**Background**

Small metal, furniture and body shops sand large panels by hand and cannot find people for the work. They have no room for a fenced robot cell. We want to offer them, through our dealers, a six-axis collaborative robot arm on a table, supplied with an orbital sander and able to take other tools.

**Goals**

- Carry 20 kg at the flange at 1700 mm from the shoulder axis.
- Reach at least 90°/s at base and elbow, 70°/s at the shoulder and 150°/s at the wrist axes.
- Turn at least 320° each way at base and wrist axes, 110° at the shoulder and 140° at the elbow.
- Repeat a position within ±0.15 mm.
- Notice contact with a person, and hold the load when power fails.
- Let the operator guide it by hand and see its state across the bay.
- Allow a failed joint to be exchanged on site in four hours.
- Cost no more than 15,000 euros to make, at 300 a year.

**Constraints**

- Complete with foot and sander, 90 kg at most; the foot 280 mm square at most, without the cable plug.
- Sanding dust and splashes: IP54. Indoors, 5 to 40 °C.
- Safety to ISO 10218-1 and ISO/TS 15066, with safety functions at PL d, category 3.
- Tool face to ISO 9409-1-50-4-M6, with two M8 eight-pin sockets giving 24 V at 1 A each.
- Our control cabinet supplies 48 V, fused at 45 A, and 24 V.
- The bought sander has a 125 mm pad, a sleeved cable 32 mm across and a 22 mm dust hose. Both must follow the arm.

We machine, assemble and test in house. Regular suppliers cover castings, forgings, sheet metal, extrusions, composites, plastics, rubber, printed parts, gears, motors, electronics, heat treatment and coating.

---

**What 20 kg at 1700 mm asks of each axis**

With the arm level, the payload alone puts 20 × 9.81 × 1.7 = 334 N m on the shoulder. The arm's own weight brings this to some 630 N m, and the elbow to some 240 N m; both are estimates until the links are weighed. The wrist bend sees 196 N × 0.121 m = 24 N m, plus whatever the tool overhangs. The base lifts nothing, but swings 20 × 1.7² = 58 kg m² of payload, about 40 of arm and, seen through its gear, some 50 of its own rotor.

**An arm that folds past itself**

The reach is split into 845 mm of upper arm, 734 mm of forearm and 121 mm from wrist centre to flange. The upper arm runs 218 mm beside the base axis, and the elbow brings the forearm back into the base's plane. The elbow can then fold 160°.

The alternative is a fork with everything in one plane. At 140° a 115 mm tube and a 126 mm forearm clear each other only (63 + 57.5 × cos 40°)/sin 40° = 167 mm from the elbow axis. The fork would have to be that deep, with a bearing on each side. The offset costs 196 N × 0.218 m = 43 N m of payload torsion in the upper arm, which a round tube takes easily.

**Six drives from four sizes**

Each joint has its motor in line with its axis. Driving the elbow by belt from the shoulder would save 8 N m at the shoulder for each kilogram moved, but adds a belt to tension and seal.

Planetary gears are cheaper, but 3 arc minutes of play is 1.5 mm at 1700 mm. Strain wave gears have practically none, so they are bought, as are the frameless motors. At a gear efficiency of three quarters:

- Base: 4.3 N m × 160 × 0.75 = 516 N m. That gives 3.5 rad/s², or 100°/s in 0.5 s.
- Shoulder: the base's motor would fall short of 630 N m, so a longer one gives 6 × 160 × 0.75 = 720 N m. The gear allows 819 N m on average and 1147 N m at peak.
- Elbow: 3.1 × 120 × 0.75 = 279 N m, rated at 275. The gear allows 281; the next smaller one allows 140 and would fail.
- Forearm roll and wrist bend: 80 N m each, against 24 N m and the tool's overhang.
- Tool roll: 40 N m. 20 kg held 0.2 m off the axis takes 39, which is too close to pass without a test.

Base and shoulder share all but the motor's length and the pieces that follow from it. The two 80 N m drives are alike. This keeps the number of different parts down, which the cost aim needs.

One crossed roller bearing per joint, from 120 x 150 x 16 down to 50 x 66 x 8, takes thrust, radial load and tilting. Its rating against the base's 1147 N m, which reaches the shoulder bearing as a tilting moment, is to be confirmed with the supplier.

**Feeling a touch**

Motor current is the cheap way to sense contact. But a quarter of the shoulder motor's 6 × 160 = 960 N m may go into gear friction: 240 N m, or 140 N at the flange. That is too much to press on a person unnoticed.

So every joint has a torque sensor of 42CrMo4 between gear and output, with four thin spokes in shear. The bearing's inner ring is clamped between the sensor's rim and the output flange, so tilting loads pass round the spokes. The gear cup is screwed to the sensor's hub over a diamond-coated foil. At the elbow eight M5 screws of about 9.8 kN hold 8 × 9.8 × 0.5 × 20 mm = 784 N m, against a peak of 459.

Each joint has one encoder at the motor and one at the output, read by two separate processors that compare results. Either of two stop wires stills the motor bridges and drops the brakes.

**Holding on when power fails**

Spring brakes sit on the motor shafts, where they can be small: 8 N m × 160 = 1280 N m at the shoulder and 4 × 120 = 480 N m at the elbow. Both hold the load about twice over. The price is that a hard brake stop can exceed the gears' repeated peaks of 1147 and 459 N m, so such stops must stay rare. But each press of the stop button drops the brakes, so the gears' supplier has still to say how many they bear.

**Hollow links that turn corners**

The links are the skin and the structure at once. Milling the base from solid would start from a 26 kg block. Die casting cannot draw steel cores out of links that bend, and its tools are dear for 300 a year. Sand casting in A356 round one core makes all seven housings, with walls from 4.5 mm at the wrist to 11.5 mm at the base. The openings and seats are then machined, on 2.5 mm of stock.

The straight part of the upper arm is drawn 6061 tube, 115 mm across with an 8 mm wall. It adds about 0.6 mm of droop under 20 kg; an 80 mm tube of the same wall would add 3.3 times that. Where the root casting grips the tube, its 6 mm wall sees about 24 MPa at 1147 N m, screw holes deducted. The peak at the holes' edges is higher, and has yet to be worked out against the fatigue strength of cast A356.

The foot stands on a 216 mm square plate. Four M12 bolts on a 236 mm circle hold it; tilted over a diagonal, 1147 N m puts up to 1147/0.236 = 4.9 kN on one. The plate's own four M12 bolts to the table, on a 152 mm circle, see up to 7.5 kN.

**Power through turning joints**

All axes at rated torque and half speed draw 42 A, before the losses in motors and bridges. Seven 48 V wires share this up to the elbow, some 6 A each in the base, and three go on to the wrist drives. They run through a 21 mm bore in the large drives and 15 mm in the small ones, tied on both sides of each joint so that the free length takes the twist. At the last joint a full turn over 133 mm is 2700° a metre, which calls for fine wire without a jacket.

The sander's cable and hose do not fit these bores. They hang outside, in three moulded clamps on the tube and two straps on the forearm.

**Keeping dust out**

Rubber bands cover the joint screws and wipe each seam. Moulded ABS covers sit on foam gaskets, with collars that stop the squeeze. Lip seals, O-rings and flange sealant close the grease rooms. The shoulder lid carries an opal light ring, and the wrist cap carries five keys for hand guiding.

**Built on the bench, exchanged on site**

Each drive is closed, wired, run in and calibrated as a cartridge. It is bolted into its link through notches in its output flange; the next link then slides over that flange and is held by radial countersunk screws. Assembly goes outward from the base, each cable being plugged through the next opening. The shoulder has none behind its board, so there the cable is plugged before the drive goes in. Covers, sander and hoses come last.

To exchange most drives, the fitter unplugs the cables behind the nearest covers, takes off one band and one ring of screws and parts the arm there. The base drive is harder: its supply plug is reached from below, so the base must come off its plate, and its onward cable can be unplugged only once the shoulder drive is out.

**Check against the brief**

- Reach: 845 + 734 + 121 = 1700 mm, met.
- Payload: to be tested, the main bearings included. The motors hold 20 kg by estimate, with 14% to spare at shoulder and elbow. A load centred 100 mm past the flange takes 20 N m of that.
- Speed: met by each axis alone (for all together, see Supply), at 100, 80, 100 and three times 180°/s. The shoulder motor turns at 80 × 160/6 = 2133 rpm of its 2250; the elbow and wrist motors run at their limits.
- Travel: met for the arm, at ±360° for base and wrist axes, ±125° and ±160°. From about 110° at the shoulder the elbow reaches down to the table top, so there it must swing past the table's edge. With the sander fitted, missed at the axes that make whole turns, and to be tested at shoulder and elbow: its hoses are laid for sanding only, and a move too far could tear one off. So the controller must keep every axis within their slack, by limits that are tried on the arm before it is released with its sander, and lift them only once sander, cable and hose are off. Whole turns need other hose guides, unless the buyer agrees to do without them. How such guides can store enough of both lines for 320° each way at base and wrist axes, without a sharp bend, has still to be worked out; the model doesn't have them yet. The forearm must also be cut back: with the wrist bent right back, it lies some 59 mm off the tool's axis, in the way of the pad's 62 mm radius.
- Repeatability: to be tested. One step of the 20-bit output encoder is 0.01 mm at full reach.
- Contact sensing and PL d, with the rest of ISO 10218-1 and ISO/TS 15066: to be tested and assessed.
- Holding without power: met by the brake torques above, and in the wrist by 120, 120 and 60 N m against rated torques of 80, 80 and 40.
- Hand guiding and visible state: provided; visibility to be tested.
- Four-hour exchange: to be tested, the base drive first.
- Mass: 79 kg complete by estimate, met.
- Room on the table: met. The plate is 216 mm square, and the supply socket reaches 123 mm from the axis.
- IP54: to be tested.
- Heat: to be tested up to 40 °C. The sealed skin will not shed all axes at rated torque and half speed without end; so the controller must reckon each motor's heating from its current and, before a winding grows too hot, bring the arm to rest on its brakes, which hold it without current. A cold start at 5 °C, when stiff grease takes more of the torque, is to be tested too.
- Tool face: met, by a 63 mm pilot and four M6 threads on a 50 mm circle. Its two sockets are fused at 1.5 A each, for the 1 A asked.
- Supply: to be tested over a working cycle. The 42 A leave only 3 A below the fuse for the losses in motors and bridges. All axes at rated torque and full speed together would draw twice that, so the controller must add up what the drives draw, losses included, and slow them all before it reaches 45 A. The three wrist drives alone would then draw 17 A before those losses, so it must also slow them before they reach the 15 A of their own fuse.
- Sander lines: both are carried along the arm, but missed for full travel. Whether their slack is enough for sanding isn't shown, and is to be tried with the limits above.
- Cost: not costed; every part has to be priced at 300 a year, against the 15,000 euros, before release. Shared drives, sand castings and stock tube serve it.

design.py (build123d, millimetres) builds the pieces and their assembly, and ends with product, the parts list, where each made piece names the folder of its shop programs. Its other words: bodies: what moves as one, the first standing still; joins: how the copies of a body hold; joints: a tree, each at 0 in the pose drawn; couples: gears, screws, belts and cables; cables: drawn only; order: each copy with the way it comes from, and how far; show: about six seconds of the product at work; stands: false if it is held, hung or bolted down; mounted: what a wall, door or bench holds; carries: the load of its use; yearly: how many are made in a year; spec: the ratings, loads, sizes and flows of such a product; drives: what moves each axis; tools: tool points with their payload; unit: two parts of one bought reducer or screw; harnesses: wires and cables with their ends, holds and runs, cut to length; tolerances: datums, sizes and fits that matter, by piece. Part 1 of 4:

FILE: design.py
"""Six-axis collaborative arm, 20 kg and 1700 mm, carrying an orbital sander."""

import math
from collections import defaultdict
from functools import cache
from types import SimpleNamespace

from build123d import *


# ---- Axes ----
SHOULDER_HEIGHT, UPPER_ARM, FOREARM, WRIST_TO_FLANGE = 344, 845, 734, 121
ARM_OFFSET = 218  # the upper arm's centre line, beside axis 1
POSE = (0, 41, 86, -12, 47, 0)  # axes 1 to 6, from the arm straight up
TRAVEL = (360, 125, 160, 360, 360, 360)  # each way
SPEED = (100, 80, 100, 180, 180, 180)
BASE_HEIGHT = 212
SEAM_2, SEAM_3, SEAM_4, SEAM_5, SEAM_6 = 128, 85, 90, 65, 66  # along each axis, from where it meets its neighbour
SEAM_GAP = 1

# ---- Fits and threads ----
PLAY, SLIP, MOUTH_PLAY, BOND, TIGHT = 0.02, 0.08, 0.15, 0.03, 0.015  # on the radius: a pilot, one in a casting, a sealed mouth, a glued seat, a press fit
CENTRING, LIGHT_PRESS = 0.005, 0.01  # on the radius: the pilots that centre gear, brake and encoder (H6/h6); a seat that a puller frees
CORD, GLAND_W, CASE_GLAND, FLANGE_GLAND, FACE_RING = 1.5, 2.2, 1, 1.2, 1  # O-rings, their rebates, and the land inside a face ring's groove
BEARING_SEAT, JOURNAL, SEAL_TIGHT = 0.01, 0.005, 0.1  # on the radius: N7, k5, the rubber skin of a lip seal
SHIM, FRICTION_FOIL = 0.2, 0.2  # a shim is chosen on the bench, 0.1 to 0.3 thick, so that its bearing ring is nipped
LEAD_IN = 0.5
STOCK = 2.5  # left on a casting for machining
CORE_PRINT = 30
PITCH = {2.5: 0.45, 3: 0.5, 4: 0.7, 5: 0.8, 6: 1, 8: 1.25, 12: 1.75}
CLEAR = {2.5: 2.9, 3: 3.4, 4: 4.5, 5: 5.5, 6: 6.6, 8: 9, 12: 13.5}
HEAD = {2.5: 4.5, 3: 5.5, 4: 7, 5: 8.5, 6: 10, 8: 13, 12: 18}  # ISO 4762
KEY = {2.5: 2, 3: 2.5, 4: 3, 5: 4, 6: 5, 8: 6, 12: 10}
SUNK_HEAD = 2.24  # ISO 10642, times the thread
SUNK_BELOW = 0.6  # a countersunk head under a round face
LENGTHS = (5, 6, 8, 10, 12, 16, 20, 25, 30, 35, 40, 45, 50)

# ---- Base ----
PLATE_SIDE, PLATE_CORNER, PLATE_T, PLATE_EDGE = 216, 26, 20, 0.5
BASE_ROWS = [(0, 107, 5.4), (17, 106.5, 5.2), (45, 105.5, 3.4), (75, 104.8, 2.4), (110, 104, 2), (BASE_HEIGHT, 102, 2)]  # z, half width, fullness
FOOT_T, FOOT_BOLT_R, FOOT_M, FOOT_BOLT_LENGTH, FOOT_SPOT_D = 16, 118, 12, 30, 21
POCKET_R, POCKET_AT = 21, 126
FOOT_PIN_D, FOOT_PIN_R = 8, 98
FLOOR_R, FLOOR_T, FLOOR_OPENING_R, FLOOR_GASKET_R, FLOOR_RIM, FLOOR_SCREW_R, FLOOR_SCREWS = 91, 2.5, 76, 82, 14, 86, 6
EARTH_R, EARTH_TURN, EARTH_Z, EARTH_LUG_W, EARTH_LUG_T, EARTH_SPOT_D, EARTH_M, TERMINAL_T = 67, 60, 10, 12, 8, 16, 4, 0.8
INLET_Z, INLET_FACE, INLET_D, INLET_SIDE, INLET_SCREWS, INLET_SPOT_D, INLET_BACK = 50, 102, 38, 43, 34.9, 62, 12  # flange socket, MIL-DTL-26482 shell 24
INLET_GASKET_T, INLET_GASKET_FITTED = 1, 0.8

# ---- Skins. A row is a section square to the plane x = 0: y, z of one end, y, z of the other, half width, fullness ----
SHOULDER_FOOT = BASE_HEIGHT + SEAM_GAP - SHOULDER_HEIGHT
CROWN_Y, CROWN_Z, CROWN_TILT, CROWN_R = -24, 97, 24, 65
CROWN = Location((0, CROWN_Y, CROWN_Z), (CROWN_TILT, 0, 0))
CROWN_BACK, CROWN_FRONT = ((CROWN * Pos(0, side * CROWN_R, 0)).position for side in (1, -1))
SHOULDER_ROWS = [(102, SHOULDER_FOOT, -102, SHOULDER_FOOT, 102, 2), (102, -95, -102, -95, 102, 2.1), (99, -30, -102, -40, 101, 2.4), (86, 30, -101, 10, 94, 2.5),
                 (62, 85, -96, 46, 80, 2.4), (CROWN_BACK.Y, CROWN_BACK.Z, CROWN_FRONT.Y, CROWN_FRONT.Z, CROWN_R, 2)]
SHOULDER_BARREL = [(102, SEAM_2), (101.5, 96), (98, 45), (88, -10)]  # radius, y
NECK_R, TUBE_FROM, TUBE_TO = 63, 182, 722
NECK_IN, NECK_OUT = ARM_OFFSET - NECK_R, ARM_OFFSET + NECK_R
ROOT_ROWS = [(SEAM_2 + SEAM_GAP, 102, SEAM_2 + SEAM_GAP, -102, 102, 2), (146, 102, 165, -102, 102, 2), (152, 103, 215, -98, 101, 2.1), (155, 106, 262, -78, 99, 2.3),
             (156, 111, 288, -35, 96, 2.4), (156, 119, 293, 20, 91, 2.3), (156, 133, 289, 90, 80, 2.1), (NECK_IN, 158, 283, 150, 66, 2),
             (NECK_IN, TUBE_FROM, NECK_OUT, TUBE_FROM, NECK_R, 2)]
HEAD_END = TUBE_TO - UPPER_ARM
HEAD_ROWS = [(SEAM_3, -76, SEAM_3, 76, 76, 2), (125, -76, 135, 76, 76, 2), (143, -77, 200, 75, 76, 2.1), (150, -80, 255, 68, 75, 2.4), (153, -83, 286, 40, 74, 2.6),
             (154, -87, 293, -10, 72, 2.5), (NECK_IN, -93, 288, -60, 68, 2.2), (NECK_IN, -104, 282, -100, 64, 2), (NECK_IN, HEAD_END, NECK_OUT, HEAD_END, NECK_R, 2)]
ELBOW_ROWS = [(SEAM_3 - SEAM_GAP, 76, SEAM_3 - SEAM_GAP, -76, 76, 2), (72, 76, 64, -76.5, 76, 2), (66, 77, 28, -89, 72, 2), (65, 78, -8, -98, 68, 2.2), (64, 79, -42, -82, 66, 2.3),
              (63, 81, -60, -35, 65, 2.1), (63, 84, -64, 30, 64, 2), (63, SEAM_4, -63, SEAM_4, 63, 2)]
FOREARM_ROWS = [(-63, SEAM_4 + SEAM_GAP, 63, SEAM_4 + SEAM_GAP, 63, 2), (-62, 115, 63, 115, 63, 2), (-53, 180, 60, 178, 57, 2), (-33, 262, 66, 250, 50, 2), (-2, 355, 84, 335, 45, 2),
                (32, 438, 111, 414, 41, 2), (63, 518, 138, 498, 39, 2), (83, 596, 160, 584, 38, 2), (88, 634, 181, 634, 52, 2),
                (88, 656, 221, 680, 59, 2.2), (86, 665, 240, 730, 61, 2.5),
                (83, 669, 223, 776, 62, 2.5), (79, 670, 175, 794, 63, 2.2), (73, 671, 115, 797, 63, 2), (SEAM_5, FOREARM - 63, SEAM_5, FOREARM + 63, 63, 2)]
WRIST_TOP, WRIST_EDGE, WRIST_CAP_R = -98, 9, 42
WRIST_COLUMN = [(47, SEAM_6), (47, 30), (45, -30), (39, WRIST_TOP)]  # radius, z
WRIST_BARREL = [(63, SEAM_5 - SEAM_GAP), (62, 48), (54, 26), (36, 4)]  # radius, y
SHOULDER_BLEND, WRIST_BLEND = 6, 3
WALL = {"base": 11.5, "shoulder": 9, "root": 10, "head": 7, "elbow": 6, "forearm": 6, "wrist": 4.5}
LUG_W, LUG_T, LUG_ROOT, LUG_R, FOREARM_LUG = 9, 6, 18, 42, 30  # cast lugs for the posts that the bus is tied to
POST_WAY = [(0, 0, 8), (12, 0, 0), (0, 0, -100)]  # off its lug, past the lug's tip and out through the opening
ROOT_SEAM, SEAM_W, SEAM_DEPTH = 6, 3, 2  # the row that the seam round the root follows

# ---- Upper arm tube ----
TUBE_D, TUBE_WALL, TUBE_END_D, TUBE_SPIGOT = 115, 8, 114, 34
TUBE_M, TUBE_SCREWS, TUBE_SCREW_LENGTH = 6, 10, 12
TUBE_LENGTH = TUBE_TO - TUBE_FROM + 2 * TUBE_SPIGOT

# ---- Covers: the plane that parts each from its link, and half of its screws ----
COVERS = {"root": (Location((0, 267, 0), (-101, 0, 0)), [(50, 56), (43, -48)]),
          "head": (Location((0, 262, 0), (-70, 0, 0)), [(40, 38), (45, -53)]),
          "elbow": (Location((0, 0, -72), (160, 0, 0)), [(32, 41), (31, -20)]),
          "forearm": (Location((0, 188, FOREARM), (-90, 0, 0)), [(37, 66), (39, -36)]),
          "wrist": (Location((0, 0, -70), (180, 0, 0)), [(26, 26), (26, -26)])}
COVER_WALL, COVER_M, COVER_SEAT, COVER_SCREW_LENGTH, BOSS_R, BOSS_DEPTH = 3, 3, 3.8, 10, 5.5, 12
SILL, COVER_LIP, COVER_REACH, WELL_R, DRAFT = 2.5, 2, 45, 3.05, 0.016
GASKET_T, GASKET_FITTED, STOP_R = 1.5, 1, 2.8  # closed-cell foam, squeezed by a third until the collars round the screws seat
BAND_T, BAND_STRETCH = 2, 0.6  # a band is moulded some 1% small
LIP_IN, LIP_W, LIP_H, LIP_PRESS = 1.2, 1.1, 2, 0.3  # its lip crosses the seam and wipes the other link
RING_H, RING_TOP_R, RING_IN_R, LID_R, LID_T, LID_SUNK = 12, 57, 50, 53, 3.5, 1.5
CROWN_T, CROWN_OPENING_R, CROWN_SCREW_R, CROWN_SCREW_LENGTH, CROWN_SEAT = 11, 47, 44, 16, 11  # a hand passes the opening
SPRUE_R, SPRUE_TAPER = 1.5, 0.02  # under the middle of the lid, clipped level with its bosses
WASHER_D, WASHER_T = 7, 0.5  # nylon, sealing the lid's screws
BUTTONS, BUTTON_R, BUTTON_D, KEYPAD_R, KEYPAD_T, KEY_H = 5, 16.5, 10, 23.5, 1, 4.5
BUTTON_POST_H, BUTTON_POST_R, BUTTON_POSTS, SWITCH_H, KEY_PLAY, KEYPAD_SQUEEZE = 4.2, 27, 4, 2.5, 0.3, 0.6

# ---- Tool flange: ISO 9409-1-50-4-M6 ----
FLANGE_R, FLANGE_ROOM_R, FLANGE_END_T = 44, 32, 14
ISO_PILOT_D, ISO_PILOT_H, ISO_RECESS_D, ISO_RECESS_H, ISO_CIRCLE_D, ISO_M, ISO_PIN_D = 63, 6, 31.5, 6, 50, 6, 6
FLANGE_TOP = WRIST_TO_FLANGE - SEAM_6
SOCKET_Z, SOCKET_FACE, SOCKET_PITCH, SOCKET_M, SOCKET_SPOT_D = 22, 41, 18, 8, 12

# ---- Boards ----
BOARD_T, SPACER_H = 1.6, 3
LAMP_BOARD_R, LAMP_BOARD_IN_R, BUTTON_BOARD_R, TOOL_BOARD_R, TOOL_POST_R = 49, 22, 30.5, 28, 23
BUTTON_SCREW_HOLE_D = 2.4
BRIDGE = {"large": (27, 6.2), "small": (18.5, 4.3)}  # the row of six transistors: how far from the axis, and their pitch
GAP_PADS, GAP_PAD_T = {"large": (18, 34, 38), "small": (12, 23, 26)}, 3.2  # from x, to x, width; squeezed to 3 on the bridge's copper and to 2 on its transistors
PLUGS = {"in": "J1", "out": "J2", "motor": "J3", "brake": "J4", "encoder": "J5", "torque": "J6", "aux": "J7", "wrist": "J8"}
PLUG_PLACES = {"large": dict(zip(PLUGS, [(35, 100), (35, -100), (38, 0), (40, 38), (40, -38), (41, 152), (41, -152), (23, -139)])),  # radius, angle
               "small": dict(zip(PLUGS, [(24, 110), (24, -110), (26, 0), (26, 38), (26, -151), (26, 151), (15, -136)]))}
FUSE_PLACE, FUSE_POCKET_R, FUSE_POCKET_DEPTH = (18, -149), 6.5, 1.5  # the wrist's fuse under the large board, and the heat sink's room for its live caps
LAMP_PLUG, BUTTON_PLUG, TOOL_PLUGS = (0, -30), (0, 20), {"J1": (0, 0), "J2": (0, -21), "J3": (-9, 11), "J4": (9, 11)}
PHASES = ["U", "V", "W"]
BUS = {family: ["+48V"] * count + ["+24V", "CAN_H", "SAFE_A"] + ["GND"] * (count + 1) + ["CAN_L", "SAFE_B"] for family, count in (("large", 7), ("small", 3))}
BUS |= {"wrist": [net.replace("+48V", "WRIST_48V") for net in BUS["small"]], "tool": ["+24V", "CAN_H", "GND", "CAN_L"]}
SIGNALS = {"brake": "ARMED BRAKE".split(), "encoder": "+3V3 GND MOTOR_CLOCK MOTOR_DATA OUTPUT_DATA OUTPUT_CLOCK GND +3V3_B".split(),
           "torque": "+3V3 TORQUE_P TORQUE_N GND TORQUE_P_B TORQUE_N_B +3V3_B".split(), "aux": "LOCAL_24V +3V3 GND AUX_A AUX_B AUX_C".split()}
TOOL_LINES = {"J3": "IN_1 OUT_1 OUT_2 OUT_3 FUSED_1 IN_3 IN_2 GND".split(), "J4": "IN_4 OUT_4 OUT_5 OUT_6 FUSED_2 IN_6 IN_5 GND".split()}

# ---- The standoff that the bus is tied to in each joint ----
HEXAGON_STANDOFF_MALE_M = 3  # both threads, major diameter
HEXAGON_STANDOFF_MALE_PITCH = 0.5  # thread pitch
HEXAGON_STANDOFF_MALE_L = 20  # length of the hexagon, the height that it gives
HEXAGON_STANDOFF_MALE_STUD = 6  # stud length
HEXAGON_STANDOFF_MALE_AF = 5.5  # width across flats
HEXAGON_STANDOFF_MALE_DEPTH = 6  # female thread depth

# ---- Sander and its hoses ----
CHANGER_R, CHANGER_H, CHANGER_FLOOR, SANDER_R, SHROUD_Z, SHROUD_R, PAD_Z, PAD_R, PAD_T = 35.5, 16, 4, 37, 90, 55, 99, 62, 8
SANDER_SCREWS, SANDER_SCREW_M, SANDER_SCREW_ROWS = 3, 3, (23, 72)
CHANGER_WALL, CHANGER_PLUG, LATCH_W, LATCH_H, LATCH_DEPTH = 4, 5, 16, 1.5, 0.8
CLAMPS_AT, CLAMP_W, CLAMP_T = (277, 420, 598), 18, 4
CLAMP_SLIT, CLAMP_LUG, CLAMP_SCREW_R, CLAMP_M = 1, 5, 66, 4  # two halves, drawn together by two screws with lock nuts
CLAMP_RIB_W, CLAMP_RIB_H, CLAMP_RIB_TURNS = 5, 4, (325, 340)  # two on the cap, and one on the crown of the sleeve's eye
STRAP_ROWS, STRAP_W, STRAP_T = (5, 6), 18, 2
BUCKLE_TURNS, BUCKLE_GAP, BUCKLE_WIRE, BUCKLE_LIFT = (320, 260), 14, 2.5, 1.5
SLEEVE_D, HOSE_D, EYE_T = 32, 22, 3
CLAMP_EYES = [(79, 180, SLEEVE_D), (73.5, 156, HOSE_D)]  # radius, angle, bore
STRAP_EYES = [(59, 150, SLEEVE_D), (54, 117, HOSE_D)]


# ---- Hole patterns. Each place lies on the face that is drilled, with its z pointing out ----
def circle(radius, count, z, start=0, down=False):
    return [Rot(0, 0, start + k * 360 / count) * Location((radius, 0, z), (180 * down, 0, 0)) for k in range(count)]


def around(radius, count, z):
    return [Rot(0, 0, (k + 0.5) * 360 / count) * Location((radius, 0, z), (0, 90, 0)) for k in range(count)]


def plain(places, d, depth, through=True, bore=None, sink=None, ream=False):
    """bore: diameter and depth of a counterbore; sink: diameter of a countersink."""
    return SimpleNamespace(places=places, d=d, depth=depth, through=through, bore=bore, sink=sink, ream=ream, pitch=None)


def tapped(places, m, depth, through=False, pitch=None):
    """depth: of the wall, or in a blind hole how far the screw goes in."""
    holes = plain(places, m, depth if through else math.ceil(2 * depth + 3 * PITCH[m]) / 2, through)
    holes.pitch = pitch or PITCH[m]
    return holes


def sunk(places, m, depth):
    return plain(places, CLEAR[m], depth, sink=SUNK_HEAD * m + 2 * SUNK_BELOW)


def dowelled(places, d, length, through=None):
    """The reamed holes on the two sides of a dowelled face. through: the wall, if the second hole passes it."""
    return (plain(places, d, length / 2, False, ream=True),
            plain([at * Rot(180, 0, 0) for at in places], d + 0.02, through or length / 2 + 0.5, bool(through), ream=True))


def screw_for(grip, m, hold=1.5):
    return min(length for length in LENGTHS if length >= grip + hold * m)


# ---- Drive cartridges. z is the joint's axis, 0 at the seam, positive toward the link that turns ----
class Drive(SimpleNamespace):
    """The sizes of one cartridge, and the levels and hole patterns that follow from them."""

    def __init__(j, **sizes):
        super().__init__(**sizes)
        j.race_in, j.race_out, j.race_w = j.roller[0] / 2, j.roller[1] / 2, j.roller[2]
        j.shaft_r, j.ball_r, j.ball_w = j.ball[0] / 2, j.ball[1] / 2, j.ball[2]
        j.rim_top = SEAM_GAP + j.spigot_h
        j.race_low = -j.lip - j.race_w
        j.sensor_top = -j.lip - PILOT
        j.case_low = j.race_low - PILOT
        j.seat = j.case_low - j.bolt_m - 2
        j.hub_face = j.race_low - COLLAR - 1
        j.cup_face = j.hub_face - FRICTION_FOIL
        j.spline_top = j.cup_face - j.cup_h
        j.spline_low = j.spline_top - j.spline_w
        j.shield_low = j.spline_low - j.shield_t
        j.front_ball = j.spline_low - SHAFT_SEAL_W - 2
        j.boss_low = j.front_ball - j.ball_w - RING_GROOVE - RING_EDGE
        j.drum_top = j.boss_low - 0.5
        j.stack_top = j.drum_top - 1 + sizes.get("nested", 0)  # a wide rotor reaches over the end shield's boss
        j.stack_low = j.stack_top - j.stack
        j.rear_ball = j.stack_low - j.winding - 1
        j.motor_low = j.rear_ball - j.ball_w - SPRING_H - 2
        j.lead_z = j.rear_ball + j.lead_d / 2
        j.brake_low = j.motor_low - j.brake_h
        j.code_top, j.shaft_low = j.brake_low - 0.5, j.brake_low - 3
        j.hub_low, j.reader_low = j.motor_low - HUB_GAP - HUB_LENGTH, j.brake_low - READER_H
        j.sink_top, j.sink_low = j.rear_ball - 0.5, j.reader_low - SINK_GAP - j.sink_t
        j.sink_r, j.sink_room = j.motor_r + SINK_SKIRT, max(j.brake_r + SINK_GAP, j.motor_r - 1.5)
        j.board_z = j.sink_low - SPACER_H
        j.dish_r = j.spigot_r - j.rim_w
        j.web = j.sensor_top - GAUGE_ROOM
        j.tube_top, j.tube_low, j.tube_bore = j.sensor_top + 5, j.sink_low - 1, j.tube_r - j.tube_wall
        j.band_r = sizes.get("band_r", j.skin_r - BAND_T)
        j.cam_r, j.hub_seat, j.code_seat = j.circlip.d / 2, j.shaft_r - 0.5, j.shaft_r - 2
        j.shaft_top = j.spline_top + j.circlip.slot + j.circlip.edge
        j.tube_seal_z = j.shaft_top + 0.5
        j.tooth_tip = j.tooth_root + j.tooth_h
        j.spoke_groove = (j.hub_r - 0.1, j.rim_r + 0.1)
        j.motor = sizes.get("motor", j.size)

        # Grooves: the radius of the floor, the low and the high flank
        j.shaft_grooves = [(j.circlip.groove / 2, j.spline_top, j.spline_top + j.circlip.slot), (j.shaft_r - RING_DEPTH, j.front_ball, j.front_ball + RING_GROOVE)]
        j.hub_grooves = [(j.hub_seat - RING_DEPTH, j.hub_low - RING_GROOVE, j.hub_low)]
        j.shield_grooves = [(j.ball_r + RING_DEPTH, j.front_ball - j.ball_w - RING_GROOVE, j.front_ball - j.ball_w)]

        bolt_head, brake_head, rear_wall = j.bolt_m + 0.5, j.small_m + 0.5, j.rear_ball - j.motor_low
        gear_grip, reader_grip, reader_top = j.spline_w + 2 * j.shield_t, READER_H + REAR_PILOT - j.post_m - 0.5, j.brake_low + REAR_PILOT
        j.bolt_length = screw_for(-j.seat - bolt_head, j.bolt_m)
        j.case_length = max(length for length in LENGTHS if length <= -j.seat - brake_head - 0.5)
        j.spline_length = screw_for(gear_grip, j.gear_m)
        j.flange_length = screw_for(j.floor - j.sensor_top, j.bolt_m, 1.2)
        j.cup_length = sizes.get("cup_length", screw_for(j.boss_t + FRICTION_FOIL, j.gear_m, 1.25))
        j.brake_length = screw_for(j.brake_h - REAR_PILOT - brake_head, j.small_m)
        j.reader_length = screw_for(reader_grip, j.post_m)
        j.post_length, j.guard_length = (screw_for(BOARD_T + more, j.post_m) for more in (0, GUARD_T))

        bolts = lambda z: circle(j.bolt_r, j.bolts, z, 180 / j.bolts)
        keepers = lambda z: circle(j.bolt_r, 4, z)
        spline = lambda z: circle(j.spline_bolt_r, SPLINE_SCREWS, z, 180 / SPLINE_SCREWS, True)
        cup = lambda z: circle(j.boss_bolt_r, CUP_SCREWS, z, 180 / CUP_SCREWS, True)
        flange = lambda z: circle(j.flange_bolt_r, j.flange_screws, z, 180 / j.flange_screws)
        brake = lambda z: circle(j.brake_bolt_r, 3, z, 0, True)
        reader = lambda z: circle(j.reader_bolt_r, 3, z, 80, True)
        j.link_threads = tapped(bolts(j.seat), j.bolt_m, j.bolt_length + j.seat + bolt_head)
        j.case_bolts = plain(bolts(0), CLEAR[j.bolt_m], -j.case_low, bore=(HEAD[j.bolt_m] + 0.5, bolt_head))
        j.case_keepers = plain(keepers(0), CLEAR[j.small_m], -j.case_low, bore=(HEAD[j.small_m] + 0.5, -j.seat - j.case_length - 0.5))
        j.gear_bolts = plain(bolts(j.case_low), CLEAR[j.bolt_m], j.case_low - j.seat)
        j.gear_keepers = tapped(keepers(j.case_low), j.small_m, j.case_low - j.seat, True)
        j.gear_threads = tapped(spline(j.spline_top), j.gear_m, j.spline_length - gear_grip)
        j.spline_holes = plain(spline(j.spline_low), CLEAR[j.gear_m], j.spline_w)
        j.shield_holes = plain(spline(j.shield_low), CLEAR[j.gear_m], j.shield_t)
        j.motor_holes = plain(circle(j.spline_bolt_r, SPLINE_SCREWS, j.shield_low, 180 / SPLINE_SCREWS), CLEAR[j.gear_m], j.shield_t)
        j.motor_threads = tapped(brake(j.motor_low), j.small_m, rear_wall, True)
        j.motor_lead = plain([Location((j.motor_r, 0, j.lead_z), (0, 90, 0))], j.lead_d, j.motor_r - j.stator_r + j.stator_rim + 0.5)
        j.cup_holes = plain(cup(j.cup_face - j.boss_t), CLEAR[j.gear_m], j.boss_t)
        j.hub_threads = tapped(cup(j.hub_face), j.gear_m, j.web - j.hub_face, True)
        j.rim_threads = tapped(flange(j.sensor_top), j.bolt_m, j.flange_length - j.floor + j.sensor_top)
        j.flange_holes = plain(flange(j.floor), CLEAR[j.bolt_m], j.floor - j.sensor_top)
        j.gauge_lead = plain(circle(j.hub_r - 1.5, 1, j.floor, 90), GAUGE_LEAD_D, j.floor - j.sensor_top)
        j.post_thread = tapped(circle(j.tube_r + 7.5, 1, j.floor, -j.tie_turn), HEXAGON_STANDOFF_MALE_M, HEXAGON_STANDOFF_MALE_STUD)
        j.flange_pin = plain(circle((j.dish_r + FACE_RING + GLAND_W + j.spigot_r) / 2, 1, j.rim_top, 180 + 108 / j.bolts), j.pin_d, PIN_LENGTH / 2, False, ream=True)
        joint_depth = (j.rim_w + 0.3, True) if j.floor < j.spigot_h / 2 else (j.joint_length + SUNK_BELOW + j.spigot_r - j.band_r, False)
        j.joint_threads = tapped(around(j.spigot_r, j.bolts, j.rim_top - j.spigot_h / 2), j.joint_m, *joint_depth)  # one between each two notches
        j.joint_holes = sunk(around(j.band_r, j.bolts, j.rim_top - j.spigot_h / 2), j.joint_m, j.band_r - j.spigot_r + 0.3)
        j.link_pin = plain([at * Rot(180, 0, 0) for at in j.flange_pin.places], j.pin_d + 0.1, PIN_LENGTH / 2 + 0.5, False)
        j.brake_holes = plain(brake(reader_top), CLEAR[j.small_m], j.brake_h - REAR_PILOT, bore=(HEAD[j.small_m] + 0.5, brake_head))
        j.brake_threads = tapped(reader(reader_top), j.post_m, j.reader_length - reader_grip)
        j.reader_holes = plain(reader(j.reader_low), CLEAR[j.post_m], READER_H + REAR_PILOT, bore=(HEAD[j.post_m] + 0.5, j.post_m + 0.5))
        j.board_threads = tapped(circle(j.post_r, 3, j.board_z, 180, True), j.post_m, SPACER_H + j.sink_t, True)
        skirt = lambda r: around(r, 2, (j.sink_top + j.motor_low) / 2)
        j.sink_holes = plain(skirt(j.sink_r), CLEAR[j.post_m], SINK_SKIRT + 0.3, bore=(HEAD[j.post_m] + 0.5, SINK_SPOT))
        j.sink_threads = tapped(skirt(j.motor_r), j.post_m, SINK_SCREW_LENGTH + SINK_SPOT - SINK_SKIRT)

        # Notches, open to the outside: their angles, the radius that they reach in to, and their width
        j.bolt_notches = ([k * 360 / j.bolts for k in range(j.bolts)], j.bolt_r - HEAD[j.bolt_m] / 2 - 0.5, HEAD[j.bolt_m] + 1)
        j.lead_notches = ([-PLUG_PLACES[j.family][name][1] for name in ("brake", "encoder")], min(j.board_r, j.sink_room - 2), SINK_WINDOW)
        j.window_top = j.brake_low + SINK_WINDOW / 2
        j.fuse_pockets = circle(FUSE_PLACE[0], 1, j.sink_low, -FUSE_PLACE[1], True) if "wrist" in PLUG_PLACES[j.family] else []

        # Dowels: the holes that they are pressed into, and those that slide over them
        j.seat_pin, j.gear_pin = dowelled(circle(j.bolt_r, 1, j.seat, -360 / j.bolts), j.pin_d, PIN_LENGTH, j.case_low - j.seat)
        j.rim_pins, j.drive_pins = dowelled([circle(j.flange_bolt_r, 1, j.sensor_top, turn)[0] for turn in (90, 270 + 360 / j.flange_screws)], j.pin_d, PIN_LENGTH)
        j.brake_pin = plain(circle(j.brake_bolt_r, 1, j.motor_low, 180), REAR_PIN_D, REAR_PIN_LENGTH / 2, False, ream=True)
        j.magnet_pin, j.reader_pin = dowelled(circle(j.reader_bolt_r, 1, reader_top, 150, True), REAR_PIN_D, REAR_PIN_LENGTH)


PILOT, COLLAR, SPRING_H, SHAFT_SEAL_W, READER_H, GAUGE_ROOM, GAUGE_LEAD_D, PIN_LENGTH = 2, 3, 1.5, 4, 9.5, 1.5, 5, 10
REAR_PILOT, REAR_PIN_D, REAR_PIN_LENGTH = 1.5, 3, 8  # motor to brake, and brake to encoder reader
PIN_SLOT_L, PIN_SLOT_W, PIN_SLOT_DEPTH = 4.5, 3.04, 4.5  # radial, so that the brake's dowel only clocks it and its pilot alone centres it
NECK_FILLET, DISH_FILLET, MOUTH_FILLET = 1, 2, 3  # of an output flange
TUBE_SEAL_W, TUBE_COLLAR_T, TUBE_STEP, CODE_FACE, LEAD_SEAL_H, LEAD_SEAL_BORE, LEAD_SEAL_SQUEEZE = 5, 1.2, 0.25, 3.5, 5, 2.2, 0.3
HUB_TEETH, HUB_GAP, HUB_LENGTH, HUB_PLAY = 24, 1, 10, 0.2  # a brake's splined hub, and the disc's room over its tips and roots and across a tooth
SEAL_RAMP, TUBE_NOSE = 15, 0.2  # degrees of the cones that lead the cable tube into its seal, and the land at its tip
CODE_SKIRT, CODE_GAP, CODE_LOW = 1.5, 0.5, 6  # the motor code ring's rim; the air over a read head; how far both rings reach behind the brake
SINK_SKIRT, SINK_GAP, SINK_SPOT, SINK_SCREW_LENGTH, SINK_WINDOW = 2.5, 1, 0.4, 8, 14  # a heat sink; an encoder plug passes its windows
GUARD_T, RACK_W, RACK_T, RACK_HEAD = 2, 5, 2.5, 4.5
SPLINE_SCREWS, CUP_SCREWS, SPOKES, FLAT, SOCKET_RING = 12, 8, 4, 1, 8
RING_T, RING_WALL, RING_GROOVE, RING_DEPTH, RING_EDGE = 0.64, 2.2, 0.8, 0.5, 1  # light spiral retaining rings
CIRCLIP_32 = SimpleNamespace(d=32, t=1.5, groove=30.3, slot=1.6, edge=2.6, lug=5.2, lug_w=5, back=3.6, hole=2.5, gap=4.7, grams=3.5)  # DIN 471
CIRCLIP_22 = SimpleNamespace(d=22, t=1.2, groove=21, slot=1.3, edge=1.7, lug=4.2, lug_w=4, back=2.8, hole=2, gap=3.6, grams=1.5)  # DIN 471
# gear_nm and peak are the gear's limits for the average and the repeated torque. rated is what the motor gives through it without end, at an efficiency
# of three quarters. motor_amps is the root mean square in each phase. At its axis's top speed no winding makes more than 41 V, which leaves the bridge its reserve.
# The spokes of a torque sensor are shear webs that give 1000 microstrain at the peak torque.
LARGE = dict(family="large", metal=("steel C45", "blackened steel"), ball=(35, 47, 7), ball_name="6807", ball_grams=28, circlip=CIRCLIP_32, encoder_grams=(33, 33, 63),
             steady=(30, 37, 4), steady_name="6706", steady_grams=8, tube_seal_r=22.5, tube_collar_r=14, tooth_root=19.5, tooth_h=1.5, hub_grams=32,
             shaft_seal_r=21, shaft_bore=12.5, tube_r=12, tube_wall=1.5, lip=6, small_m=4, brake_h=16, ring_r=26, reader_r=36, reader_bolt_r=32,
             sink_t=3, post_r=32, post_m=3, board_r=47.5, tie_turn=22, tie_h=10, bundle_r=4.6)
SMALL = dict(family="small", metal=("aluminium 7075-T6", "aluminium"), ball=(25, 32, 4), ball_name="6705", ball_grams=8, circlip=CIRCLIP_22, encoder_grams=(22, 16, 29),
             steady=(20, 27, 4), steady_name="6704", steady_grams=6, tube_seal_r=16, tube_collar_r=10, tooth_root=13.5, tooth_h=1, hub_grams=14,
             shaft_seal_r=16, shaft_bore=9, tube_r=8.5, tube_wall=1, lip=5, small_m=3, brake_h=14, ring_r=20, reader_r=26.5, reader_bolt_r=23.2,
             sink_t=2.5, post_r=22.5, post_m=2.5, board_r=31, tie_turn=22, tie_h=7, bundle_r=2.8)
GEAR_45 = dict(**LARGE, size=45, ratio=160, gear_nm=819, peak=1147, skin_r=102, case_r=96, bolt_r=87, bolt_m=6, bolts=12, gear_r=80,
               roller=(120, 150, 16), neck_r=64, seal_r=70, spigot_r=92, spigot_h=24, rim_w=15, floor=8, joint_m=8, joint_length=20, pin_d=5,
               flange_bolt_r=54, flange_screws=16, hub_r=36, rim_r=48, spoke_w=14, spoke_t=4.5, spoke_fillet=2, window_corner=4.5,
               spline_r=77.5, spline_w=19, spline_bolt_r=70, gear_m=8, cup_h=31.3, pitch_r=57, boss_r=36, boss_bore=16, boss_bolt_r=27, boss_t=9, shield_t=5, nested=1.3,
               stator_r=57.5, gap_r=43.5, rotor_bore=36, winding=6.5, stator_rim=2.5, slots=24, poles=28, motor_r=62.5, lead_d=14,
               brake_r=50, brake_bolt_r=44, brake_nm=8, grams=dict(spline=1150, cup=460, cam=640, race=720, brake=720))
SIZE_45 = Drive(**GEAR_45, rated=515, stack=25, motor_nm=4.3, motor_amps=26, motor_rpm=2900, motor_grams=(920, 370))
SIZE_45_LONG = Drive(**GEAR_45, motor="45 long", rated=720, stack=36, motor_nm=6, motor_amps=27, motor_rpm=2250, motor_grams=(1260, 520))
SIZE_32 = Drive(**LARGE, size=32, ratio=120, gear_nm=281, rated=275, peak=459, skin_r=76, case_r=71.5, bolt_r=65.5, bolt_m=5, bolts=12, gear_r=57.5,
                roller=(80, 120, 16), neck_r=45, seal_r=52, spigot_r=68, spigot_h=18, rim_w=12, floor=6, joint_m=6, joint_length=16, pin_d=5,
                flange_bolt_r=35.5, flange_screws=16, hub_r=25, rim_r=31, spoke_w=10, spoke_t=3.8, spoke_fillet=1, window_corner=2.5,
                spline_r=55, spline_w=14, spline_bolt_r=50, gear_m=5, cup_h=23.8, pitch_r=40.5, boss_r=26, boss_bore=13, boss_bolt_r=20, boss_t=7, cup_length=20, shield_t=4,
                stator_r=42.5, stack=30, gap_r=31.5, rotor_bore=25.5, winding=5.5, stator_rim=2, slots=18, poles=20, motor_r=45.3, lead_d=12,
                brake_r=39, brake_bolt_r=33, motor_nm=3.1, motor_amps=15, motor_rpm=2000, motor_grams=(550, 245), brake_nm=4,
                grams=dict(spline=440, cup=180, cam=240, race=700, brake=400))
SIZE_25 = Drive(**SMALL, size=25, ratio=100, gear_nm=140, rated=80, peak=204, skin_r=63, case_r=58, bolt_r=52, bolt_m=4, bolts=8, gear_r=45,
                roller=(60, 90, 13), neck_r=34, seal_r=40, spigot_r=56, spigot_h=15, rim_w=12.5, floor=10, joint_m=5, joint_length=12, pin_d=3,
                flange_bolt_r=26.3, flange_screws=12, hub_r=18.5, rim_r=22.7, spoke_w=7, spoke_t=3.3, spoke_fillet=1, window_corner=1.8,
                spline_r=42.5, spline_w=10, spline_bolt_r=37.5, gear_m=4, cup_h=21.8, pitch_r=31.7, boss_r=20, boss_bore=10, boss_bolt_r=15, boss_t=5, shield_t=3,
                stator_r=30, stack=25, gap_r=21.5, rotor_bore=16.5, winding=4.5, stator_rim=1.5, slots=18, poles=20, motor_r=33.5, lead_d=9,
                brake_r=30, brake_bolt_r=25, motor_nm=1.1, motor_amps=8, motor_rpm=3000, motor_grams=(240, 110), brake_nm=1.2,
                grams=dict(spline=210, cup=85, cam=125, race=300, brake=210))
SIZE_20 = Drive(**SMALL, size=20, ratio=100, gear_nm=64, rated=40, peak=107, skin_r=47, band_r=FLANGE_R - 0.5, case_r=44, bolt_r=40, bolt_m=3, bolts=8, gear_r=36.5,
                roller=(50, 66, 8), neck_r=27.5, seal_r=31, spigot_r=40, spigot_h=13, rim_w=8, floor=5, joint_m=3, joint_length=8, pin_d=3,
                flange_bolt_r=22, flange_screws=12, hub_r=15.5, rim_r=19.3, spoke_w=6, spoke_t=2.4, spoke_fillet=1, window_corner=1.7,
                spline_r=35, spline_w=7.5, spline_bolt_r=31, gear_m=3, cup_h=21.3, pitch_r=25.4, boss_r=16.5, boss_bore=10, boss_bolt_r=13, boss_t=4, shield_t=3,
                stator_r=25, stack=18, gap_r=19, rotor_bore=15, winding=4, stator_rim=1.5, slots=18, poles=20, motor_r=27.7, lead_d=8,
                brake_r=26, brake_bolt_r=21, motor_nm=0.55, motor_amps=5, motor_rpm=3000, motor_grams=(130, 55), brake_nm=0.6,
                grams=dict(spline=130, cup=55, cam=70, race=80, brake=150))

# ---- Where the joints sit: each in the frame of the link that holds its drive, x toward the side of the leads ----
MOUTH = [Plane((0, 0, BASE_HEIGHT), (0, -1, 0), (0, 0, 1)).location, Plane((0, SEAM_2, 0), (0, 0, -1), (0, 1, 0)).location,
         Plane((0, SEAM_3, 0), (0, 0, -1), (0, -1, 0)).location, Plane((0, 0, SEAM_4), (0, 1, 0), (0, 0, 1)).location,
         Plane((0, SEAM_5, FOREARM), (0, 0, -1), (0, -1, 0)).location, Plane((0, 0, SEAM_6), (0, 1, 0), (0, 0, 1)).location]
REACH = (SHOULDER_HEIGHT, 0, 0, 0, FOREARM, 0)  # from that frame to the next link's
SOCKET = [Pos(0, 0, -reach) * mouth for reach, mouth in zip(REACH, MOUTH)]
SOCKET[1] *= Rot(0, 0, 180)
DRIVES = (SIZE_45, SIZE_45_LONG, SIZE_32, SIZE_25, SIZE_25, SIZE_20)
SHORTEST = {j.size: j for j in DRIVES[::-1]}  # the drive that each size's shared pieces are drawn for
# Each output flange is clocked in its link so that its notches stand over the drive's bolts in this pose, and again every 30 or 45 degrees
CLOCK = [Rot(0, 0, (180 / j.bolts - hand * angle) % (360 / j.bolts)) for j, angle, hand in zip(DRIVES, POSE, (1, 1, -1, 1, -1, 1))]
# What the 48 V rail brings to each board, for it and all beyond it, with every axis at its rated torque and, over a cycle, half its top speed
DRIVE_AMPS = [sum(j.rated * math.radians(speed / 2) / 0.75 / 48 for j, speed in zip(DRIVES[k:], SPEED[k:])) for k in range(7)]
NECKS = {"root": Pos(0, ARM_OFFSET, TUBE_FROM), "head": Location((0, ARM_OFFSET, HEAD_END), (180, 0, 0))}
HOLDS_DRIVE = {"base": 0, "shoulder": 1, "head": 2, "elbow": 3, "forearm": 4, "wrist": 5}
SITS_ON = {"shoulder": 0, "root": 1, "elbow": 2, "forearm": 3, "wrist": 4}

NECK_HOLES = sunk(around(NECK_R, TUBE_SCREWS, -TUBE_SPIGOT / 2), TUBE_M, NECK_R - TUBE_END_D / 2 + 0.3)
LUG_FRAMES = {**{link: neck * Pos(-LUG_R, 0, -TUBE_SPIGOT - 1) for link, neck in NECKS.items()},
              "forearm": COVERS["forearm"][0] * Pos(-LUG_R, FOREARM_LUG), "shoulder": CROWN * Rot(0, 0, 180) * Pos(-LUG_R, 0)}
LUG_HOLES = {link: tapped([frame], HEXAGON_STANDOFF_MALE_M, LUG_T, True) for link, frame in LUG_FRAMES.items()}
TUBE_THREADS = tapped([at for z in (TUBE_SPIGOT / 2, TUBE_LENGTH - TUBE_SPIGOT / 2) for at in around(TUBE_END_D / 2, TUBE_SCREWS, z)], TUBE_M, TUBE_WALL, True)
FOOT_HOLES = plain(circle(FOOT_BOLT_R, 4, 0, 45, True), CLEAR[FOOT_M], FOOT_T + STOCK)
FOOT_PINS = plain(circle(FOOT_PIN_R, 2, 0, 0, True), FOOT_PIN_D + 0.1, 9, False)
FLOOR_THREADS = tapped(circle(FLOOR_SCREW_R, FLOOR_SCREWS, FLOOR_T, 30, True), 3, 6)
FLOOR_HOLES = plain(circle(FLOOR_SCREW_R, FLOOR_SCREWS, 0, 30, True), CLEAR[3], FLOOR_T, sink=SUNK_HEAD * 3 + 0.2)
INLET = Location((0, INLET_FACE, INLET_Z), (-90, 0, 0))
INLET_HOLE = plain([INLET], INLET_D, WALL["base"])
INLET_THREADS = tapped([INLET * at for at in circle(INLET_SCREWS / math.sqrt(2), 4, 0, 45)], 3, 4.2)
EARTH_THREAD = tapped(circle(EARTH_R, 1, EARTH_Z, EARTH_TURN, True), EARTH_M, EARTH_LUG_T, True)
PLATE_THREADS = tapped(circle(FOOT_BOLT_R, 4, PLATE_T, 45), FOOT_M, PLATE_T, True)
PLATE_PINS = plain(circle(FOOT_PIN_R, 2, PLATE_T), FOOT_PIN_D, 8, False, ream=True)
PLATE_BOLTS = plain(circle(FLOOR_OPENING_R, 4, PLATE_T), CLEAR[FOOT_M], PLATE_T, bore=(20, 12.5))  # to the table
CROWN_THREADS = tapped(circle(CROWN_SCREW_R, 4, 0, 45), COVER_M, CROWN_SCREW_LENGTH - CROWN_SEAT)
ISO_THREADS = tapped(circle(ISO_CIRCLE_D / 2, 4, FLANGE_TOP, 45), ISO_M, 8)
ISO_PIN = plain(circle(ISO_CIRCLE_D / 2, 1, FLANGE_TOP, 90), ISO_PIN_D, 6, False, ream=True)
TOOL_POSTS = tapped(circle(TOOL_POST_R, 2, FLANGE_TOP - FLANGE_END_T, 0, True), 3, 5.4)
TOOL_SOCKETS = tapped([Location((side * SOCKET_PITCH / 2, -SOCKET_FACE, SOCKET_Z), (90, 0, 0)) for side in (1, -1)], SOCKET_M, 12, True, 0.5)


def cover_screws(link, z=0):
    return [Pos(side * u, v, z) for u, v in COVERS[link][1] for side in (1, -1)]


def cover_threads(link):
    return tapped(cover_screws(link), COVER_M, COVER_SCREW_LENGTH - COVER_SEAT)


# ---- Features ----
UP, DOWN = (Align.CENTER, Align.CENTER, Align.MIN), (Align.CENTER, Align.CENTER, Align.MAX)


def profile(*points):
    """A half section through (radius, z); a third number chamfers that corner, or rounds it if "round" follows."""
    corners = []
    for before, point, after in zip(points[-1:] + points[:-1], points, points[1:] + points[:1]):
        at = Vector(*point[:2])
        corners += [at + (Vector(*other[:2]) - at).normalized() * point[2] for other in (before, after)] if len(point) == 3 else [at]
    with BuildSketch(Plane.XZ) as sketch:
        with BuildLine():
            Polyline(*corners, close=True)
        make_face()
        for r, z, radius, _ in (point for point in points if "round" in point):
            fillet(sketch.vertices().sort_by_distance((r, z))[0], radius)
    return sketch.sketch


def ring(inner, outer, low, high):
    return profile((inner, low), (outer, low), (outer, high), (inner, high))


def turned(sketch, at=Location()):
    with BuildPart() as body:
        revolve(sketch, Axis.Z)
    return at * body.part


def drill(*patterns, frame=Location()):
    """Cuts hole patterns in the part being built. A blind thread is drilled three pitches deeper than it is tapped."""
    for holes in patterns:
        r = holes.d / 2
        if holes.sink:
            mouth = [(0, 4), (holes.sink / 2 + 4, 4), (r, r - holes.sink / 2)]
        elif holes.bore:
            mouth = [(0, 0), (holes.bore[0] / 2, 0), (holes.bore[0] / 2, -holes.bore[1]), (r, -holes.bore[1])]
        else:
            mouth = [(0, 0), (r, 0)]
        end = [(r, -holes.depth)]
        if holes.pitch and not holes.through:
            end += [(r - holes.pitch / 2, -holes.depth), (r - holes.pitch / 2, -holes.depth - 3 * holes.pitch)]
        elif holes.ream:
            end += [(r - 0.1, -holes.depth), (r - 0.1, -holes.depth - 1)]
        tool = turned(profile(*mouth, *end, (0, end[-1][1])))
        add([frame * at * tool for at in holes.places], mode=Mode.SUBTRACT)


# ---- Outer shapes ----
def oval(centre, a, b, fullness, half_only=False):
    """A curve with the half axes a and b: an ellipse at fullness 2, nearly square at 6."""
    turns = [(math.cos(k * math.pi / 16), math.sin(k * math.pi / 16)) for k in range(32)]
    points = [centre + (a * cos + b * sin) / (abs(cos) ** fullness + abs(sin) ** fullness) ** (1 / fullness) for cos, sin in turns]
    if half_only:
        return Wire([Edge.make_spline(points[:17], [b * math.pi / 16, -b * math.pi / 16], parameters=list(range(17)), scale=False)])
    return Wire([Edge.make_spline(points, periodic=True, parameters=list(range(33)))])


def section(y0, z0, y1, z1, half, fullness, half_only=False):
    return oval(Vector(0, (y0 + y1) / 2, (z0 + z1) / 2), Vector(0, (y1 - y0) / 2, (z1 - z0) / 2), Vector(half, 0, 0), fullness, half_only)


def even(rows, count):
    """Rows at even steps, closer at the ends, on curves that pass through the given ones and never overshoot them."""
    steps = [math.dist(a, b) for a, b in zip(rows, rows[1:])]
    rates = [[(v - u) / h for u, v in zip(a, b)] for a, b, h in zip(rows, rows[1:], steps)]
    slopes = [rates[0], *([2 * p * q / (p + q) if p * q > 0 else 0 for p, q in zip(a, b)] for a, b in zip(rates, rates[1:])), rates[-1]]
    out = []
    for i in sorted([*range(count), 0.2, 0.5, count - 1.5, count - 1.2]):
        s, k = i * sum(steps) / (count - 1), 0
        while k < len(steps) - 1 and s > steps[k]:
            s, k = s - steps[k], k + 1
        t, h = s / steps[k], steps[k]
        out.append([(1 + 2 * t) * (1 - t) ** 2 * a + t * (1 - t) ** 2 * h * p + t * t * (3 - 2 * t) * b + t * t * (t - 1) * h * q
                    for a, b, p, q in zip(rows[k], rows[k + 1], slopes[k], slopes[k + 1])])
    return out


def inset(rows, wall):
    """The rows of the face that lies one wall further in."""
    out = []
    for k, (y0, z0, y1, z1, half, fullness) in enumerate(rows):
        before, after = rows[max(k - 1, 0)], rows[min(k + 1, len(rows) - 1)]
        across = Vector(y1 - y0, z1 - z0).normalized()
        outer = Vector(after[2] - before[2], after[3] - before[3])
        middle = (outer + Vector(after[0] - before[0], after[1] - before[1])) / 2
        far = wall / across.cross(outer.normalized()).length
        side = wall * math.hypot(1, (after[4] - before[4]) / middle.length)
        out.append((y0 + wall * across.X, z0 + wall * across.Y, y1 - far * across.X, z1 - far * across.Y, half - side, fullness))
    return out


def bent(rows):
    """A link that turns a corner: one flank is lofted and mirrored, and both ends are closed."""
    halves = [section(*row, half_only=True) for row in rows]
    flank = Shell.make_loft(halves).face()
    ends = [Face(Wire([half.edge(), half.edge().mirror(Plane.YZ)])) for half in (halves[0], halves[-1])]
    return Solid(Shell([flank, flank.mirror(Plane.YZ), *ends])).fix()


def barrel(outline, wall=0, edge=0):
    """A round body about z through (radius, z); its last end may be closed, with a rounded edge."""
    points = [(r - wall, z) for r, z in outline]
    if edge:
        points[-1] = (points[-1][0], points[-1][1] + wall)
    with BuildPart() as body:
        with BuildSketch(Plane.XZ):
            with BuildLine():
                Spline(*points)
                Polyline(points[-1], (0, points[-1][1]), (0, points[0][1]), points[0])
            make_face()
        revolve(axis=Axis.Z)
        if edge:
            fillet(body.edges().filter_by(GeomType.CIRCLE).sort_by(Axis.Z)[0], edge - wall)
    return body.part.rotate(Axis.Z, -90)


def tee(column, side, blend):
    """A column with a barrel along y, blended where they meet."""
    with BuildPart() as body:
        add(column)
        add(side.rotate(Axis.X, -90))
        curved = [face for face in body.faces() if face.geom_type in (GeomType.BSPLINE, GeomType.REVOLUTION)]
        first, second = sorted(curved, key=lambda face: -face.area)[:2]
        fillet([edge for edge in first.edges() if edge in second.edges()], blend)
    return body.part


@cache
def skin(link, wall=0):
    """A link's outer body, or with a wall the room in it."""
    if link == "base":
        return Solid.make_loft([oval(Vector(0, 0, z), Vector(wall - half, 0, 0), Vector(0, half - wall, 0), fullness) for z, half, fullness in even(BASE_ROWS, 20)])
    if link == "shoulder":
        return tee(Solid.make_loft([section(*row) for row in inset(even(SHOULDER_ROWS, 12), wall)]), barrel(SHOULDER_BARREL, wall), SHOULDER_BLEND)
    if link == "wrist":
        return tee(barrel(WRIST_COLUMN, wall, WRIST_EDGE), barrel(WRIST_BARREL, wall), WRIST_BLEND)
    rows, count = {"root": (ROOT_ROWS, 20), "head": (HEAD_ROWS, 20), "elbow": (ELBOW_ROWS, 20), "forearm": (FOREARM_ROWS, 48)}[link]
    return bent(inset(even(rows, count), wall))


# ---- Cast links ----
def seat_depth(j):
    return -j.seat + j.link_threads.depth + 3 * j.link_threads.pitch + 3

def port(frame, rim, depth, mouth, step=None, bore=None):
    """An opening of a casting, z outward: a collar of metal so deep, cored to mouth, and below step to bore."""
    shape = [(mouth, STOCK + 1 - step), (bore, STOCK - step), (bore, -depth - 1)] if step else [(mouth, -depth - 1)]
    tip = [(mouth, STOCK + 0.5), (mouth - 1.5, CORE_PRINT), (0, CORE_PRINT + mouth / 12)]
    return SimpleNamespace(frame=frame, rim=rim, mouth=mouth, print=tip, collar=ring(0, rim + 2, -depth, 1), way=profile(*tip[::-1], *shape, (0, -depth - 1)))


@cache
def ports(link):
    found = []
    if link in SITS_ON:
        j, frame = DRIVES[SITS_ON[link]], SOCKET[SITS_ON[link]] * Location((0, 0, SEAM_GAP), (180, 0, 0))
        found.append(port(frame, j.skin_r, j.spigot_h + SOCKET_RING, j.spigot_r - STOCK, j.spigot_h, j.dish_r))
    if link in HOLDS_DRIVE:
        j = DRIVES[HOLDS_DRIVE[link]]
        step = () if link == "base" else (j.case_r - STOCK, -j.seat)  # the base is fed through its full collar
        found.append(port(MOUTH[HOLDS_DRIVE[link]], j.skin_r, seat_depth(j), *step, j.gear_r - STOCK))
    if link in NECKS:
        found.append(port(NECKS[link], NECK_R, TUBE_SPIGOT + 5, TUBE_END_D / 2 - STOCK, TUBE_SPIGOT, TUBE_D / 2 - TUBE_WALL))
    if link == "shoulder":
        found.append(port(CROWN, CROWN_R, CROWN_T, CROWN_OPENING_R))
    if link == "wrist":
        found.append(port(COVERS[link][0], WRIST_CAP_R, SILL, WRIST_CAP_R - WALL[link] - 0.5))
    if link == "base":
        found.append(port(Rot(180, 0, 0), POCKET_AT, FLOOR_RIM, FLOOR_OPENING_R))
    return found


def under_cover(link, wall=0):
    """The skin, or the room in it, seen from its cover."""
    return COVERS[link][0].inverse() * skin(link, wall)


def cut_face(link, wall, z):
    return under_cover(link, wall).split(Plane.XY.offset(z)).faces().filter_by(Plane.XY).sort_by(Axis.Z)[0]


@cache
def core(link):
    """The sand core: the room in a link, less its collars and bosses, with a print at each opening."""
    with BuildPart() as sand:
        add(skin(link, WALL[link]))
        if link == "base":
            add(base_pockets(0, WALL[link] - 2), mode=Mode.SUBTRACT)
        if link in COVERS:
            sill = Plane(COVERS[link][0]).offset(-SILL)
            split(bisect_by=sill, keep=Keep.BOTTOM)
            if link != "wrist":
                extrude(sand.faces().filter_by(sill).sort_by(COVERS[link][0].z_axis)[-1], SILL + CORE_PRINT, dir=sill.z_dir)
        for opening in ports(link):
            add(turned(opening.collar, opening.frame * Rot(0, 0, 30)), mode=Mode.SUBTRACT)
        for opening in ports(link):
            add(turned(opening.way, opening.frame * Rot(0, 0, 30)))
        if link == "base":
            with BuildSketch(circle(EARTH_R + EARTH_LUG_W, 1, EARTH_Z + EARTH_LUG_T, EARTH_TURN)[0]):
                SlotCenterToCenter(2 * EARTH_LUG_W, EARTH_LUG_W)
            extrude(amount=-EARTH_LUG_T - 2, mode=Mode.SUBTRACT)
        else:
            frame, screws = (CROWN, CROWN_THREADS.places) if link == "shoulder" else (COVERS[link][0], cover_screws(link))
            with Locations([frame * at * Pos(0, 0, -BOSS_DEPTH) for at in screws]):
                Cylinder(BOSS_R, BOSS_DEPTH + STOCK - 0.5, align=UP, mode=Mode.SUBTRACT)
        if link in LUG_FRAMES:
            with BuildSketch(LUG_FRAMES[link] * Pos(-LUG_ROOT / 2, 0, -LUG_T)):
                SlotCenterToCenter(LUG_ROOT, LUG_W)
            extrude(amount=LUG_T + (link not in NECKS) * (STOCK - 0.5), mode=Mode.SUBTRACT)
    return sand.part


def root_seam():
    y0, z0, y1, z1, half, fullness = ROOT_ROWS[ROOT_SEAM]
    across = Vector(y1 - y0, z1 - z0).normalized()
    outer, inner = (section(y0 + d * across.X, z0 + d * across.Y, y1 - d * across.X, z1 - d * across.Y, half - d, fullness) for d in (-4, SEAM_DEPTH))
    with BuildPart() as seam:
        extrude(Face(outer, [inner]), SEAM_W / 2, both=True)
    return seam.part


def base_pockets(floor, wall=0):
    with BuildPart() as pockets:
        with Locations(circle(POCKET_AT, 4, floor, 45)):
            Cone(POCKET_R - 2 + wall, POCKET_R + wall, BASE_HEIGHT / 2, align=UP)
    return pockets.part


def housing(link):
    """A casting with the seats that are machined in it."""
    with BuildPart() as part:
        add(skin(link))
        add(core(link), mode=Mode.SUBTRACT)
        if link in COVERS:
            split(bisect_by=Plane(COVERS[link][0]), keep=Keep.BOTTOM)
            drill(cover_threads(link), frame=COVERS[link][0])
        if link in HOLDS_DRIVE:
            j, frame = DRIVES[HOLDS_DRIVE[link]], MOUTH[HOLDS_DRIVE[link]]
            mouth, pilot, depth = j.case_r + MOUTH_PLAY, j.gear_r, seat_depth(j) + 1
            add(turned(profile((0, 1), (mouth + 1 + LEAD_IN, 1), (mouth, -LEAD_IN), (mouth, j.seat), (pilot, j.seat, LEAD_IN), (pilot, -depth), (0, -depth)), frame), mode=Mode.SUBTRACT)
            drill(j.link_threads, j.seat_pin, frame=frame)
        if link in SITS_ON:
            j, frame = DRIVES[SITS_ON[link]], SOCKET[SITS_ON[link]]
            add(turned(profile((0, 0), (j.spigot_r + SEAM_GAP + LEAD_IN, 0), (j.spigot_r, SEAM_GAP + LEAD_IN), (j.spigot_r, j.rim_top), (0, j.rim_top)), frame), mode=Mode.SUBTRACT)
            add(turned(ring(j.band_r, j.skin_r + 10, 0, j.rim_top), frame * Rot(0, 0, 2)), mode=Mode.SUBTRACT)  # the seam band's bed
            drill(j.joint_holes, j.link_pin, frame=frame * CLOCK[SITS_ON[link]])
        if link in NECKS:
            r = TUBE_END_D / 2
            add(turned(profile((0, 1), (r + 1 + LEAD_IN, 1), (r, -LEAD_IN), (r, -TUBE_SPIGOT), (0, -TUBE_SPIGOT)), NECKS[link]), mode=Mode.SUBTRACT)
            drill(NECK_HOLES, frame=NECKS[link])
        if link in LUG_HOLES:
            drill(LUG_HOLES[link])
    return part.part


def make_base():
    with BuildPart() as base:
        add(housing("base"))
        add(base_pockets(FOOT_T + STOCK), mode=Mode.SUBTRACT)
        with Locations(circle(FOOT_BOLT_R, 4, FOOT_T, 45)):
            Cylinder(FOOT_SPOT_D / 2, BASE_HEIGHT, align=UP, mode=Mode.SUBTRACT)
        Cylinder(FLOOR_R + 0.5, FLOOR_T, align=UP, mode=Mode.SUBTRACT)
        Cylinder(FLOOR_GASKET_R + 0.3, FLOOR_T + GASKET_FITTED, align=UP, mode=Mode.SUBTRACT)
        for at, d in ((INLET, INLET_SPOT_D), (EARTH_THREAD.places[0], EARTH_SPOT_D)):
            with Locations(at):
                Cylinder(d / 2, 10, align=UP, mode=Mode.SUBTRACT)
        drill(FOOT_HOLES, FOOT_PINS, FLOOR_THREADS, INLET_HOLE, INLET_THREADS, EARTH_THREAD)
    return base.part


def make_shoulder_housing():
    with BuildPart() as shoulder:
        add(housing("shoulder"))
        drill(CROWN_THREADS, frame=CROWN)
    return shoulder.part


def make_upper_arm_root():
    with BuildPart() as root:
        add(housing("root"))
        add(root_seam(), mode=Mode.SUBTRACT)
    return root.part


def make_upper_arm_head():
    return housing("head")


def make_elbow_housing():
    return housing("elbow")


def make_forearm():
    return housing("forearm")


def make_wrist_housing():
    return housing("wrist")


def make_upper_arm_tube():
    outer, end, inner = TUBE_D / 2, TUBE_END_D / 2 - BOND, TUBE_D / 2 - TUBE_WALL
    with BuildPart() as tube:
        revolve(profile((inner, 0), (end, 0, 1), (end, TUBE_SPIGOT + 0.5), (outer, TUBE_SPIGOT + 1), (outer, TUBE_LENGTH - TUBE_SPIGOT - 1),
                        (end, TUBE_LENGTH - TUBE_SPIGOT - 0.5), (end, TUBE_LENGTH, 1), (inner, TUBE_LENGTH)), Axis.Z)
        drill(TUBE_THREADS)
    return tube.part


def make_mounting_plate():
    with BuildPart() as plate:
        with BuildSketch():
            RectangleRounded(PLATE_SIDE, PLATE_SIDE, PLATE_CORNER)
        extrude(amount=PLATE_T)
        chamfer(plate.edges().group_by(Axis.Z)[-1], PLATE_EDGE)
        drill(PLATE_THREADS, PLATE_PINS, PLATE_BOLTS)
    return plate.part


def make_floor_plate():
    with BuildPart() as plate:
        Cylinder(FLOOR_R, FLOOR_T, align=UP)
        drill(FLOOR_HOLES)
    return plate.part


def make_floor_gasket():
    with BuildPart() as gasket:
        revolve(ring(FLOOR_OPENING_R + 1, FLOOR_GASKET_R, 0, GASKET_T), Axis.Z)
    return gasket.part


def make_socket_gasket():
    with BuildPart() as gasket:
        with BuildSketch():
            RectangleRounded(INLET_SIDE + 1, INLET_SIDE + 1, 3)
            Circle(INLET_D / 2, mode=Mode.SUBTRACT)
            with GridLocations(INLET_SCREWS, INLET_SCREWS, 2, 2):
                Circle(1.55, mode=Mode.SUBTRACT)
        extrude(amount=INLET_GASKET_T)
    return gasket.part
